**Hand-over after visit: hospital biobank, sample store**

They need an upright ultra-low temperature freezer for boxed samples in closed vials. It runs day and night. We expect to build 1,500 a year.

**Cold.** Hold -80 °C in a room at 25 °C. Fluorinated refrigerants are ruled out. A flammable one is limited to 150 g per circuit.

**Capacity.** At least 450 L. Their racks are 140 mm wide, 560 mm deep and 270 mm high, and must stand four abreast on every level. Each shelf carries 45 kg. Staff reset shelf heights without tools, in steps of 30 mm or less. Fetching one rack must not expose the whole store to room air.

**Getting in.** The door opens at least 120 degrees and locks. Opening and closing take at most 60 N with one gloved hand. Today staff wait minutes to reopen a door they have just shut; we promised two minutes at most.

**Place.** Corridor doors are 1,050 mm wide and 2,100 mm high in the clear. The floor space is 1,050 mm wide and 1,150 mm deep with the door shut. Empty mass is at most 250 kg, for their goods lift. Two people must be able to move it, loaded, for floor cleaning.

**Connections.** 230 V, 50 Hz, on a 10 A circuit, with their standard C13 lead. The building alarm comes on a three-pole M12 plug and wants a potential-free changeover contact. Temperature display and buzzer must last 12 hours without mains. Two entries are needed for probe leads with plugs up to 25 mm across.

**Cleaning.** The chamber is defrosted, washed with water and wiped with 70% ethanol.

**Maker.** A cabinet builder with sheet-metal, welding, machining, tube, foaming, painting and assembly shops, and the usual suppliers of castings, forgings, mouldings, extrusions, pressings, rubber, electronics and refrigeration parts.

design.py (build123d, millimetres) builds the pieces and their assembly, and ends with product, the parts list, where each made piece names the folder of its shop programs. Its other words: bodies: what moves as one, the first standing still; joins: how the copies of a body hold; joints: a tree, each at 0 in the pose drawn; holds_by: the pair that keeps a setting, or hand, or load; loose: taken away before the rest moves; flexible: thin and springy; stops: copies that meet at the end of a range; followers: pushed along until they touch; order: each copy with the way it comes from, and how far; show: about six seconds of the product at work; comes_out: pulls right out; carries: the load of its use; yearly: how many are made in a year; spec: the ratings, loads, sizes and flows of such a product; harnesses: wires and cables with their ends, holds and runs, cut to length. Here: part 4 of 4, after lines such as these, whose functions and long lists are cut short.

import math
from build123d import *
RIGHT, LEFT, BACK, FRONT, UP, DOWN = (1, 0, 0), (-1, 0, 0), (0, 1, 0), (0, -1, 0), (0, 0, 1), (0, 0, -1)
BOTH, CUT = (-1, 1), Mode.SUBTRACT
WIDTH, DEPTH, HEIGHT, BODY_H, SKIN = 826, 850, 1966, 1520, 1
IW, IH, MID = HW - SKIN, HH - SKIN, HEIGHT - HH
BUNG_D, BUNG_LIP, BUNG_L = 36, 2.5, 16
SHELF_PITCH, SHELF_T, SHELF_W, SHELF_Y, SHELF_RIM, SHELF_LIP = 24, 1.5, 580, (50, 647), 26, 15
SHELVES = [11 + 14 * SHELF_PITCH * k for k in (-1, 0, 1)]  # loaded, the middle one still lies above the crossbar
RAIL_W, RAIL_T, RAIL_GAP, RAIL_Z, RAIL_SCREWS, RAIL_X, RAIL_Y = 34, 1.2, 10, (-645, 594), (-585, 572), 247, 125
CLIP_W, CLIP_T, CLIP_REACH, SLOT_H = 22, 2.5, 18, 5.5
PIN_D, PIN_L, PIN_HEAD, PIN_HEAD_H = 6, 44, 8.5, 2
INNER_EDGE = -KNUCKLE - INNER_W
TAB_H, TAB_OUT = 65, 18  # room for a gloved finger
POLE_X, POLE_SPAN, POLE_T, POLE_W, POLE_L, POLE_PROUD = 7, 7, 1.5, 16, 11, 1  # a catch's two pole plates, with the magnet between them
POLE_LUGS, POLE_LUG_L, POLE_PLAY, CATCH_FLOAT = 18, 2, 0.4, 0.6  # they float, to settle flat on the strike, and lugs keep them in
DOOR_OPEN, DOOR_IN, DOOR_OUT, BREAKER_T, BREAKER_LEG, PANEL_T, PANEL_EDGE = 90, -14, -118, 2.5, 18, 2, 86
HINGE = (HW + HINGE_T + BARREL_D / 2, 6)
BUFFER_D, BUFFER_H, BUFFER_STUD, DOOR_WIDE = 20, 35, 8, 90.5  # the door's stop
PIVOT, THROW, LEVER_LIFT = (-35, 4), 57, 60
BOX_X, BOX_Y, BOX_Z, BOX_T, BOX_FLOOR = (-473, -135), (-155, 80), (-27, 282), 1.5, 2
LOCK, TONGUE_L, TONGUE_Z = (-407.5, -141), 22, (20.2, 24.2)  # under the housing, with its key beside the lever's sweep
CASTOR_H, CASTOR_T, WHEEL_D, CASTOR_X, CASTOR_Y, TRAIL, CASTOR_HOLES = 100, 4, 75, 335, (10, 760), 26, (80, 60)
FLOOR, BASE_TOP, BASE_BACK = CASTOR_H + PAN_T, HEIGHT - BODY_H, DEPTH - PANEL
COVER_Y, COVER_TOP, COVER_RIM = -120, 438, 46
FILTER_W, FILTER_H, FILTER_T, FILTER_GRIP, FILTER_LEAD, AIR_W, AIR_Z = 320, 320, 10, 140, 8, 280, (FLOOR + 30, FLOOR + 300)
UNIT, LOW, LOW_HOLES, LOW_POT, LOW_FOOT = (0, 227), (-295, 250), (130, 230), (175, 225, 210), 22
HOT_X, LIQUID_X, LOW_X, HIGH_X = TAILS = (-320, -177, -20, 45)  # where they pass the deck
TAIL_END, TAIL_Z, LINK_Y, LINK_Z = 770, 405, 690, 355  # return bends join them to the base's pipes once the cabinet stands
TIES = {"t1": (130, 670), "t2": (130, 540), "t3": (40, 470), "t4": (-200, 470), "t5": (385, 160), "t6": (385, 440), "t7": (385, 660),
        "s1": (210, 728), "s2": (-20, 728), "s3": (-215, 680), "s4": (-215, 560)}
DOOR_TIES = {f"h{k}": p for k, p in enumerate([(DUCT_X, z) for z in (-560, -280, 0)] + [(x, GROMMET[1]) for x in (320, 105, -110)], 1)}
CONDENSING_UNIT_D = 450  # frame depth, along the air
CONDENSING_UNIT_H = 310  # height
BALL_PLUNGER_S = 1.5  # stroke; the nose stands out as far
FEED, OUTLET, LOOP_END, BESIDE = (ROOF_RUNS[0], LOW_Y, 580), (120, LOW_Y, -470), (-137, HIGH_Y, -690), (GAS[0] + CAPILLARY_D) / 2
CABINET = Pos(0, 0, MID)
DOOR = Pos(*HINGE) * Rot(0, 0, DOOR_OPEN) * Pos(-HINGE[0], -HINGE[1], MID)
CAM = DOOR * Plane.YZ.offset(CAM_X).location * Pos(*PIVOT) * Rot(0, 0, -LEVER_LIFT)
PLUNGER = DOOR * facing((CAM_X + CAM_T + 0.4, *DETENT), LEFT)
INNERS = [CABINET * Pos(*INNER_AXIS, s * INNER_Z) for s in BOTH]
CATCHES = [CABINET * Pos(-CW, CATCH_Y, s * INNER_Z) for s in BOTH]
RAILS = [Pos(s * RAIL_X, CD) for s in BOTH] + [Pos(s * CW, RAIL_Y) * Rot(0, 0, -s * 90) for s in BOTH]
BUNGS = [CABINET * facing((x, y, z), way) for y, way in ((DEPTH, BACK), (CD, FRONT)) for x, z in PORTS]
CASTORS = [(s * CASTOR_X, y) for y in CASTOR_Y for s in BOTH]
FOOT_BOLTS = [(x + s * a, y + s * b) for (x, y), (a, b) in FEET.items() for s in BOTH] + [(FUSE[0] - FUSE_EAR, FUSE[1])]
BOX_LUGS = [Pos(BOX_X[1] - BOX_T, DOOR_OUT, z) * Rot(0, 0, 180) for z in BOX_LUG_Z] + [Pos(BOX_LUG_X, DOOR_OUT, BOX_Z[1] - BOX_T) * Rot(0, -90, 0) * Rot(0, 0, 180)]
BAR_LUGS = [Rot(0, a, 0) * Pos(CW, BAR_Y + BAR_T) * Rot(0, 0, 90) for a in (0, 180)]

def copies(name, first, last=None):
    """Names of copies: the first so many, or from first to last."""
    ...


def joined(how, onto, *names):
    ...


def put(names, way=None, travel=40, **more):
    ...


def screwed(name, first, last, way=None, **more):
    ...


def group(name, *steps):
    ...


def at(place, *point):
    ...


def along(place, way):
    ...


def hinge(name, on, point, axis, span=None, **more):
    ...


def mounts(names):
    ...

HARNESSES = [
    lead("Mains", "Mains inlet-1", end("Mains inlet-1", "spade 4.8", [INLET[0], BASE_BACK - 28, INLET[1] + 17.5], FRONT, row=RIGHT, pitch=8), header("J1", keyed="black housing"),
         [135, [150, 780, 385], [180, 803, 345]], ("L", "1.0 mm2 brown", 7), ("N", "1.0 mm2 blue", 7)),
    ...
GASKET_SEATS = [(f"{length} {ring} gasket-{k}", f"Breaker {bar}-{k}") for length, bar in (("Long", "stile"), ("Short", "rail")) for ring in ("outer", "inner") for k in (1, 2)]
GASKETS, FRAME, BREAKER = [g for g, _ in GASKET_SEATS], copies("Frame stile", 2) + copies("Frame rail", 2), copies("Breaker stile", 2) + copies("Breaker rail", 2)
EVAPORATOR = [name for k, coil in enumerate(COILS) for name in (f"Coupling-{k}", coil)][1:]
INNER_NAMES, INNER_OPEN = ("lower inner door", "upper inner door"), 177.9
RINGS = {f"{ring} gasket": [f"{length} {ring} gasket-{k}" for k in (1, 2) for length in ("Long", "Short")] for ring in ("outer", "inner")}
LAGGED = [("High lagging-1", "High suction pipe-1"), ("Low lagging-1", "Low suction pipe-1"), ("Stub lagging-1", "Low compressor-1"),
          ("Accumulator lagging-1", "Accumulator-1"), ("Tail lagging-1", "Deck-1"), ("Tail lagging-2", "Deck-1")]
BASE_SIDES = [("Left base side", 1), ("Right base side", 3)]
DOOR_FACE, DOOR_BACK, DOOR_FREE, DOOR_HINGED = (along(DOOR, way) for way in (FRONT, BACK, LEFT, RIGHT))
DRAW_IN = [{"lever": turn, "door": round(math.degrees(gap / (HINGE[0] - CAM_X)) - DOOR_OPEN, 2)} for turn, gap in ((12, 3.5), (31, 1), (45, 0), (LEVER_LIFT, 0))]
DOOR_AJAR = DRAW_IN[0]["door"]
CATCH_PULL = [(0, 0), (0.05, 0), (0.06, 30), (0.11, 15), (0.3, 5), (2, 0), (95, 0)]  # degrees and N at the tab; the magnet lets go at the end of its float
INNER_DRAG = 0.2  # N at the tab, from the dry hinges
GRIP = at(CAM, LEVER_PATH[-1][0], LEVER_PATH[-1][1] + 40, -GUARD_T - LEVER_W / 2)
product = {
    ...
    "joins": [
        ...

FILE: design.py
        *joined("press", "Liner wrapper-1", *copies("Rail nut", 4)), *joined("press", "Right liner-1", *copies("Rail nut", 7, 8)),
        *joined("press", "Left liner-1", *copies("Rail nut", 5, 6), *copies("Catch nut", 4)),
        *joined("press", "Electrics tray-1", *copies("Standoff", 6), *copies("Earth stud", 4), *copies("Panel nut", 9, 10)), *joined("press", "Base pan-1", "Earth stud-5", *copies("Side nut", 6)),
        *[[f"Panel nut-{k + n}", side + "-1", "press"] for side, k in BASE_SIDES for n in (0, 1, 4, 5)], *[[f"Shelf stop-{k + 1}", f"Shelf-{k // 2 + 1}", "press"] for k in range(6)],
        *[[f"{name} nut-{k + 1}", f"{name} lug-{k + 1}", "press"] for name, count in (("Bar", 2), ("Housing", 3)) for k in range(count)],
        ["Cam bush-1", "Cam-1", "press"], *[[f"Hinge bush-{k}", f"Hinge cup-{k}", "press"] for k in (1, 2)],
        *[[gasket, seat, "snap"] for gasket, seat in GASKET_SEATS],
        *joined("press", "Sensor ring-1", "Cascade probe-1", "Sensor sleeve-1"), *joined("press", "Sensor ring-2", "Door switch-1", "Sensor sleeve-2"),
        *joined("press", "Valve ring-1", "Relief valve-1", "Valve sleeve-1"),
        ["Chamber probe-1", "Liner wrapper-1", "snap"], ["Condenser probe-1", "Liquid pipe-1", "clamp"],
        ["Display-1", "Latch housing-1", "snap"], ["Mains inlet-1", "Inlet bracket-1", "snap"], *joined("snap", "Door pan-1", "Grommet-1", "Fill plug-3"),
        *joined("snap", "Electrics tray-1", *copies("Grommet", 2, 5)), *joined("snap", "Roof and back-1", *copies("Fill plug", 2)),
        # held by their weight
        *[[f"Shelf clip-{k + 1}", f"Shelf rail-{k % 4 + 1}", "rests"] for k in range(12)],
        *[[f"Shelf-{k // 4 + 1}", f"Shelf clip-{k + 1}", "rests"] for k in range(12)],
        *[[f"Inner pin-{k}", f"Inner leaf-{k + 4}", "rests"] for k in range(1, 5)],
    ],
    "joints": [
        hinge("door", "cabinet", [*HINGE, MID], UP, [-DOOR_OPEN, DOOR_WIDE], lifts_off=True),
        hinge("lever", "door", at(CAM, 0, 0, 0), DOOR_HINGED, [0, LEVER_LIFT], holds_by=["Plunger ball-1", "Cam-1"]),
        {"name": "detent", "type": "slide", "on": "door", "moves": "detent", "at": at(PLUNGER, 0, 0, 0), "axis": DOOR_HINGED, "range": [-0.2, BALL_PLUNGER_S - 0.2]},
        hinge("lock", "door", at(DOOR, *LOCK, BOX_Z[0]), UP, [0, 90], after={"lever": LEVER_LIFT}),
        *[hinge(name, "cabinet", at(p, 0, 0, 0), UP, [0, INNER_OPEN], after={"door": DOOR_WIDE}, lifts_off=True)
          for name, p in zip(INNER_NAMES, INNERS)],
        *[{"name": f"catch magnet {k}", "type": "slide", "on": "cabinet", "moves": f"catch magnet {k}", "at": at(p, POLE_X, 0, 0), "axis": FRONT, "range": [0, CATCH_FLOAT]}
          for k, p in enumerate(CATCHES, 1)],
        {"name": "filter", "type": "slide", "on": "cabinet", "moves": "filter", "at": [0, -FILTER_T, FLOOR], "axis": UP, "range": [0, 340], "comes_out": True},
        *[{"name": f"bung {k + 1}", "type": "slide", "on": "cabinet", "moves": f"bung {k + 1}", "at": at(p, 0, 0, 0), "axis": along(p, UP), "range": [0, 25],
           "loose": True, "holds_by": [f"Bung-{k + 1}", f"Port sleeve-{k % 2 + 1}"]} for k, p in enumerate(BUNGS)],
        hinge("fan", "cabinet", [UNIT[0], UNIT[1] + 100 - CONDENSING_UNIT_D / 2, FLOOR + CONDENSING_UNIT_H / 2 + 10], BACK),
        *[hinge(f"castor fork {k}", "cabinet", [x, y, CASTOR_H - 14], UP) for k, (x, y) in enumerate(CASTORS[:2], 1)],
        *[hinge(f"front wheel {k}", f"castor fork {k}", [x, y - TRAIL, WHEEL_D / 2], RIGHT) for k, (x, y) in enumerate(CASTORS[:2], 1)],
        *[hinge(f"rear wheel {k}", "cabinet", [x, y, WHEEL_D / 2], RIGHT) for k, (x, y) in enumerate(CASTORS[2:], 1)],
    ],
    "stops": [
        *[{"joint": "lever", "at": angle, "between": ["Cam-1", "Stop pin-1"]} for angle in (0, LEVER_LIFT)],
        {"joint": "door", "at": -DOOR_OPEN, "between": ["Cam-1", "Striker pin-1"]},  # the open cam meets it 3.5 sooner, and draws the door home on its gaskets
        {"joint": "door", "at": DOOR_WIDE, "between": ["Door pan-1", "Door buffer-1"]},
        *[{"joint": name, "at": 0, "between": [f"Catch strike-{k}", f"Catch magnet-{k}"]} for k, name in enumerate(INNER_NAMES, 1)],
        *[{"joint": f"catch magnet {k}", "at": travel, "between": [f"Catch magnet-{k}", f"Magnetic catch-{k}"]} for k in (1, 2) for travel in (0, CATCH_FLOAT)],
        *[{"joint": name, "at": INNER_OPEN, "between": [f"Inner door-{k}", f"Hinge pin-{k}"]} for k, name in enumerate(INNER_NAMES, 1)],
    ],
    "followers": [
        {"joint": "detent", "between": ["Plunger ball-1", "Cam-1"], "toward": -1},
        *[{"joint": f"catch magnet {k}", "between": [f"Catch magnet-{k}", f"Catch strike-{k}"], "toward": 1} for k in (1, 2)],  # drawn on by its own pull
    ],
    "harnesses": HARNESSES,
    "order": [
        *[group(f"{name} lug {k}", put(f"{name} lug-{k}"), put(f"{name} nut-{k}", along(on * p, RIGHT)))
          for name, on, lugs in (("Bar", CABINET, BAR_LUGS), ("Housing", DOOR, BOX_LUGS)) for k, p in enumerate(lugs, 1)],
        *[group(f"shelf {k}", put(f"Shelf-{k}"), put(copies("Shelf stop", 2 * k - 1, 2 * k), UP)) for k in (1, 2, 3)],
        *[group(name, put(ring[0]), *[put(length, DOOR_BACK) for length in ring[1:]]) for name, ring in RINGS.items()],
        group("evaporator", put(EVAPORATOR[0]), *[put(name, path=[[16, -4, 0], [0, 0, -300]]) for name in EVAPORATOR[1:]]),
        *[group(name.lower(), put(name + "-1"), put(ring, way))
          for name, ring, way in (("Cascade probe", "Sensor ring-1", UP), ("Door switch", "Sensor ring-2", DOOR_BACK), ("Relief valve", "Valve ring-1", DOOR_BACK))],
        group("probe guide", put("Guide flange-1"), put("Probe guide-1", BACK)),
        group("liner", put("Liner wrapper-1"), put("Left liner-1", LEFT), put("Right liner-1", RIGHT),
              put(copies("Inner leaf", 4), FRONT, 60), *[put(f"@Bar lug {k}", FRONT, 60) for k in (1, 2)],
              put(copies("Rail nut", 4), BACK), put(copies("Rail nut", 5, 6) + copies("Catch nut", 4), LEFT), put(copies("Rail nut", 7, 8), RIGHT),
              put("@evaporator", BACK, 700), put("@probe guide", BACK, 120), put(copies("Probe screw", 2), FRONT, 700),
              *[put(name, path=[[15 * v for v in way], [0, 200, 0]]) for name, way in (
                  ("Accumulator-2", UP), ("Low suction riser-1", UP), ("Reducer-1", DOWN), ("Low capillary-1", DOWN), ("Cascade exchanger-1", LEFT),
                  ("Hot gas riser-1", LEFT), ("High capillary-1", RIGHT), ("High suction riser-1", RIGHT), ("Liquid reducer-1", DOWN))],
              put("Frame loop-1", path=[[0, 0, -15], [0, -850, 0]])),
        *[group(side, put(side + "-1"), put(copies("Panel nut", k, k + 1), BACK), put(copies("Panel nut", k + 4, k + 5), FRONT)) for side, k in BASE_SIDES],
        group("left stile", put("Frame stile-1"), put("Switch magnet-1", BACK)),
        group("shell", put("Roof and back-1"), put("Left wall-1", LEFT), put("Right wall-1", RIGHT), put(copies("Deck nut", 4), UP),
              put([*copies("Side vacuum panel", 2), "Top vacuum panel-1", "Back vacuum panel-1"], FRONT, 900), put(["Backing plate-1", "Hinge bar-1"], FRONT, 120),
              put("@liner", FRONT, 800), put(copies("Port sleeve", 2), BACK, 220), put("@left stile", FRONT), *[put(name, FRONT) for name in FRAME[1:]],
              put("Deck-1", DOWN, 150), put("Sensor sleeve-1", DOWN, 150), put("Cabinet foam-1", in_place="poured"), put("Back foam-1", in_place="poured"),
              put(copies("Fill plug", 2), BACK), *[put("@" + side, DOWN, 60) for side, _ in BASE_SIDES], *screwed("Deck", 1, 4, DOWN, travel=360)),
        group("tray", put("Electrics tray-1"), put(copies("Standoff", 6) + copies("Earth stud", 3), FRONT), put("Earth stud-4", BACK, 120), put(copies("Panel nut", 9, 10), FRONT, 120),
              put("Inlet bracket-1", BACK), put(copies("Grommet", 2, 4), FRONT), put("Grommet-5", UP), put("Control board-1", BACK, 120),
              put(copies("Board screw", 6), BACK, 120), put("Power supply-1", BACK, 120), put(copies("Supply screw", 2), FRONT),
              *[put(copies(name, first, last), way, 120) for first, last, way in ((1, 3, BACK), (4, 4, FRONT)) for name in ("Toothed washer", "Earth nut")],
              put(["Mains inlet-1", "Alarm socket-1"], BACK, 50), put("Socket nut-3", path=[[0, -20, 0], [0, 0, -60], [0, 60, 0]])),
        group("front", put("Base front-1"), put(copies("Filter guide", 2), FRONT), put("Coil seal-1", BACK)),
        put("Base pan-1"), put(["Side nut-1", "Side nut-2", "Side nut-5"], RIGHT), put(["Side nut-3", "Side nut-4", "Side nut-6"], LEFT), put("Earth stud-5", DOWN),
        *[put([f"Castor plate-{k}", f"Castor fork-{k}", f"Front wheel-{k}"], DOWN) for k in (1, 2)],
        *[put([f"Fixed castor-{k}", f"Rear wheel-{k}"], DOWN) for k in (1, 2)], put(copies("Castor screw", 16), DOWN, 110), put(copies("Castor nut", 16), UP),
        put(["Condenser-1", "Fan-1", "High compressor-1", "Unit pipes-1"], UP, 60), put(copies("Unit screw", 4), UP, 20), put(copies("Unit nut", 4), DOWN),
        put("Low compressor-1", UP, 300), put(copies("Mount screw", 4), path=[[0, 0, 40], [8, 0, 0], [0, 0, 260]]), put(copies("Mount nut", 4), DOWN), put(mounts(TIES), UP),
        # the base is piped and wired while it is open all round
        put(["Discharge pipe-1", "Oil return pipe-1", "Liquid tee-1", "Accumulator-1"], BACK, 100), put("Pressure switch-2", UP, 60), put("Tank pipe-1", BACK, 200),
        put(["Oil separator-1", "Desuperheater-1", "Expansion tank-1"], path=[[0, 15, 0], [0, 0, 400]]), put("Battery fuse-1", UP), put(copies("Foot screw", len(FOOT_BOLTS)), UP, 30),
        put("Pressure switch-1", UP, 60), *[put(name, BACK, 500) for name in ("Hot gas pipe-1", "Low suction pipe-1", "High suction pipe-1", "Liquid pipe-1", "Drier-1", "Cooled gas pipe-1")],
        *[put(name, in_place="wound") for name, _ in LAGGED[:4]], put("Condenser probe-1", UP, 300),
        put("@tray", UP, 350), put("Toothed washer-5", UP), put("Earth nut-5", UP), put("Battery-1", UP, 300), put("Battery strap-1", UP, 300),
        put(copies("Tray screw", 4), UP, 330),
        # the pan's flanges lead the cabinet down, and its pipes are joined at the open rear
        put("@shell", UP, 400), *screwed("Side", 1, 2, LEFT), *screwed("Side", 3, 4, RIGHT), put(copies("Charging bend", 2) + copies("Return bend", 2), BACK, 120),
        put(copies("Tail lagging", 2), in_place="wound"), put("@cascade probe", path=[[0, 0, -165], [0, 150, 0]]), put("Chamber probe-1", FRONT, 700),
        put("Panel socket-1", RIGHT), put("Socket nut-1", LEFT), put("@front", FRONT, 130), *screwed("Panel", 1, 1, FRONT), *screwed("Panel", 3, 3, FRONT),
        *[step for k, p in enumerate(RAILS, 1) for step in (put(copies("Rail spacer", 2 * k - 1, 2 * k), along(p, FRONT)), put(f"Shelf rail-{k}", along(p, FRONT)),
                                                            put(copies("Rail screw", 2 * k - 1, 2 * k), along(p, FRONT)))],
        put(copies("Bung", 2), BACK), put(copies("Bung", 3, 4), FRONT), *[put([f"Magnetic catch-{k}", f"Catch magnet-{k}"], RIGHT) for k in (1, 2)], put(copies("Catch screw", 4), RIGHT),
        *[put(f"Shelf clip-{4 * n + k}", along(p, FRONT), turn={"at": at(CABINET * p, 0, -RAIL_GAP - CLIP_T, z - SHELF_T + CLIP_T), "axis": along(p, LEFT), "angle": 85})
          for n, z in enumerate(SHELVES) for k, p in enumerate(RAILS, 1)],
        *[put(f"@shelf {k}", path=[[0, 0, 20], [0, -800, 0]]) for k in (1, 2, 3)], put("Crossbar-1", FRONT), put(copies("Bar screw", 2), FRONT),
        *[group(name, put(f"Inner door-{k}"), put(f"Pull tab-{k}", FRONT), put(f"Catch strike-{k}", LEFT), put(copies("Inner leaf", 2 * k + 3, 2 * k + 4), RIGHT))
          for k, name in enumerate(INNER_NAMES, 1)],
        *[put("@" + name, FRONT, 60) for name in INNER_NAMES], put(copies("Inner pin", 4), path=[[0, 0, PIN_L + 0.5], [0, -40, 0]]),
        *[group(f"lower hinge {k}", put(f"Hinge leaf-{k}"), put(f"Hinge pin-{k}", RIGHT)) for k in (1, 2)],
        *[put(f"@lower hinge {k}", RIGHT) for k in (1, 2)], put(copies("Hinge screw", 4), RIGHT), put(copies("Door buffer", 2), RIGHT),
        group("striker", put("Striker plate-1"), put("Striker pin-1", LEFT)), put("@striker", LEFT), put(copies("Plate screw", 2), LEFT),
        *[group(f"upper hinge {k}", put(f"Hinge leaf-{k + 2}"), put(f"Hinge cup-{k}", DOOR_HINGED), put(f"Hinge bush-{k}", DOWN)) for k in (1, 2)],
        group("bracket", put("Latch plate-1"), put("Axle-1", DOOR_FREE), put("Stop pin-1", DOOR_FREE), put(["Plunger body-1", "Plunger ball-1"], DOOR_HINGED)),
        group("cam", put("Cam-1"), put("Cam bush-1", DOOR_FREE), put("Lock stud-1", DOOR_HINGED)),
        group("housing", put("Latch housing-1"), put("Housing top-1", UP)),
        group("door liner", put("Door panel-1"), *[put(name, way) for name, way in zip(BREAKER, (DOOR_FREE, DOOR_HINGED, UP, DOWN))]),
        group("door", put("Door pan-1"), put("Housing floor-1", DOOR_FACE), *[put(f"@Housing lug {k}", DOOR_FACE) for k in (1, 2, 3)], put("Socket nut-2", DOOR_FREE, 20),
              put(["Hinge bar-2", *copies("Backing plate", 2, 3), *copies("Door vacuum panel", 2), *mounts(DOOR_TIES)], DOOR_BACK, 120), put("Grommet-1", DOOR_FACE),
              put("Panel socket-2", DOOR_HINGED), put("Socket sleeve-1", DOOR_FREE, 20), put("@door liner", DOOR_BACK), put(["Valve sleeve-1", "Sensor sleeve-2"], DOOR_FACE, 130),
              put("Door foam-1", in_place="poured"), put("Fill plug-3", DOWN),
              *[put(f"@upper hinge {k}", DOOR_HINGED) for k in (1, 2)], put(copies("Hinge screw", 5, 8), DOOR_HINGED),
              put(["Lock barrel-1", "Lock plug-1"], DOWN), put("Lock nut-1", UP), put("Lock tongue-1", UP), *screwed("Tongue", 1, 1, UP),
              put("@relief valve", DOOR_FACE, 130), put("@door switch", DOOR_FACE, 130), put("@bracket", DOOR_FREE, 80), put([*copies("Plate screw", 3, 6), "Wave washer-1"], DOOR_FREE, 80),
              put("@cam", DOOR_FREE, 60), put("Axle clip-1", DOOR_FREE), put("Cam guard-1", DOOR_FREE), put("Lever-1", DOOR_FREE), put(copies("Lever screw", 2), DOOR_FREE, 50),
              put("@housing", UP, 820), put(copies("Housing screw", 2), DOOR_HINGED), put("Housing screw-3", UP), put("Display-1", DOOR_FACE)),
        put("@door", path=[[0, 0, 30], [200, 0, 0]]), *[put("@" + name, DOOR_BACK) for name in RINGS], put("Angle plug-2", DOOR_HINGED), put("Angle plug-1", RIGHT),
        put("Front cover-1", FRONT, 140), *screwed("Side", 5, 5, LEFT), *screwed("Side", 6, 6, RIGHT),
        *[step for s in BOTH for step in screwed("Panel", 3 + s, 3 + s, path=[[0, -40, 0], [-60 * s, 0, 0], [0, 0, 60]])],
        group("filter", put("Filter frame-1"), put("Filter mat-1", BACK)), put("@filter", path=[[0, 0, 340], [0, -150, 0]]),
        put("Rear grille-1", BACK), *screwed("Panel", 5, 10, BACK),
    ],
    "show": [
        {"move": {"upper inner door": 95}, "seconds": 0.8}, {"move": {"lower inner door": 95}, "seconds": 0.6},
        {"move": {"upper inner door": 0, "lower inner door": 0}, "seconds": 0.8}, {"move": {"door": DOOR_AJAR}, "seconds": 1.2},
        *[{"move": pose, "seconds": 0.2, "steady": True} for pose in DRAW_IN], {"move": {"fan": 1080}, "seconds": 0.7, "steady": True},
        *[{"move": pose, "seconds": 0.15, "steady": True} for pose in (*DRAW_IN[-2::-1], {"lever": 0})], {"move": {"door": 0}, "seconds": 1},
    ],
    "carries": [{"on": [name], "newtons": 490} for name in copies("Shelf", 3)],
    "spec": {
        "size": [None, None, HEIGHT], "volts": 230, "watts": 1600, "range_c": [-86, 32], "hot": {"Desuperheater-1": 100},
        "wetted": ["Liner wrapper-1", "Left liner-1", "Right liner-1", *copies("Shelf", 3), *copies("Inner door", 2), "Door panel-1", *FRAME], "meets": ["water", "ethanol"],
        "loads": [{"joint": "lever", "newtons": 200}, {"in": "Middle coil-1", "bar": 28}],
        "flows": [{"of": "refrigerant R170", "bar": 28, "in": at(CABINET * Pos(*FEED), 0, 0, 5), "out": [LOW_X, TAIL_END - 5, TAIL_Z], "bore": 7}],
        "acts": [  # the lever also swings while the door is open; its curves are those at the shut door
            {"act": "freezer latch", "joint": "lever", "from": LEVER_LIFT, "to": 0, "grip": "Lever-1", "at": GRIP, "hold": "Base pan-1",
             "by": [["Cam-1", "Striker pin-1"], "Wave washer-1", "gasket spring-back and ice"], "curve": [[60, 0], [59, 42], [50, 35], [35, 15], [25, 4], [0, 4]], "source": "worked"},
            {"act": "door", "joint": "door", "from": DOOR_AJAR, "to": 0, "grip": "Lever-1", "at": GRIP, "hold": "Base pan-1",
             "by": [["Hinge bush-1", "Hinge pin-1"], "suction"], "curve": [[DOOR_AJAR, 0], [-89.5, 50], [-88, 5], [0, 3]], "source": "worked"},
            *[{"act": f"{verb} {name}", "joint": name, "from": curve[0][0], "to": curve[-1][0], "grip": f"Pull tab-{k + 1}", "at": at(INNERS[k], INNER_EDGE + 4, -TAB_OUT, 0),
               "hold": "Base pan-1", "by": [f"Catch magnet-{k + 1}", *[[f"Inner pin-{n}", f"Inner leaf-{n}"] for n in (2 * k + 1, 2 * k + 2)]],
               "curve": curve, "source": "worked"} for k, name in enumerate(INNER_NAMES)
              for verb, curve in (("open", [[turn, INNER_DRAG + pull] for turn, pull in CATCH_PULL]), ("close", [[turn, INNER_DRAG - pull] for turn, pull in CATCH_PULL[::-1]]))],
            {"act": "push the outer door home", "joint": "door", "from": 0, "to": DOOR_AJAR, "grip": "Lever-1", "at": GRIP, "hold": "Base pan-1",
             "by": [["Hinge bush-1", "Hinge pin-1"], "back pressure"], "curve": [[0, 3], [-85, 3], [DOOR_AJAR, 30]], "source": "worked"},
            {"act": "freezer latch", "joint": "lever", "from": 0, "to": LEVER_LIFT, "grip": "Lever-1", "at": GRIP, "hold": "Base pan-1",
             "by": [["Cam-1", "Striker pin-1"], "Wave washer-1", "gasket spring-back and ice"], "curve": [[0, 7], [25, 3], [43, 37], [50, 35], [60, 35]], "source": "worked"},
            {"act": "pull port bung", "joint": "bung 1", "from": 0, "to": 25, "grip": "Bung-1", "at": at(BUNGS[0], 0, 0, BUNG_LIP / 2),
             "hold": "Base pan-1", "by": [["Bung-1", "Port sleeve-1"]], "curve": [[0, 0], [0.5, 13], [7, 12], [12, 0], [25, 0]], "source": "worked"},
            {"act": "lift out the air filter", "joint": "filter", "from": 0, "to": 340, "grip": "Filter frame-1", "at": [0, -20, COVER_TOP - 4],
             "hold": "Base pan-1", "by": [["Filter frame-1", "Filter guide-1"]], "curve": [[0, 4], [340, 4]], "source": "worked"},
        ],
    },
}
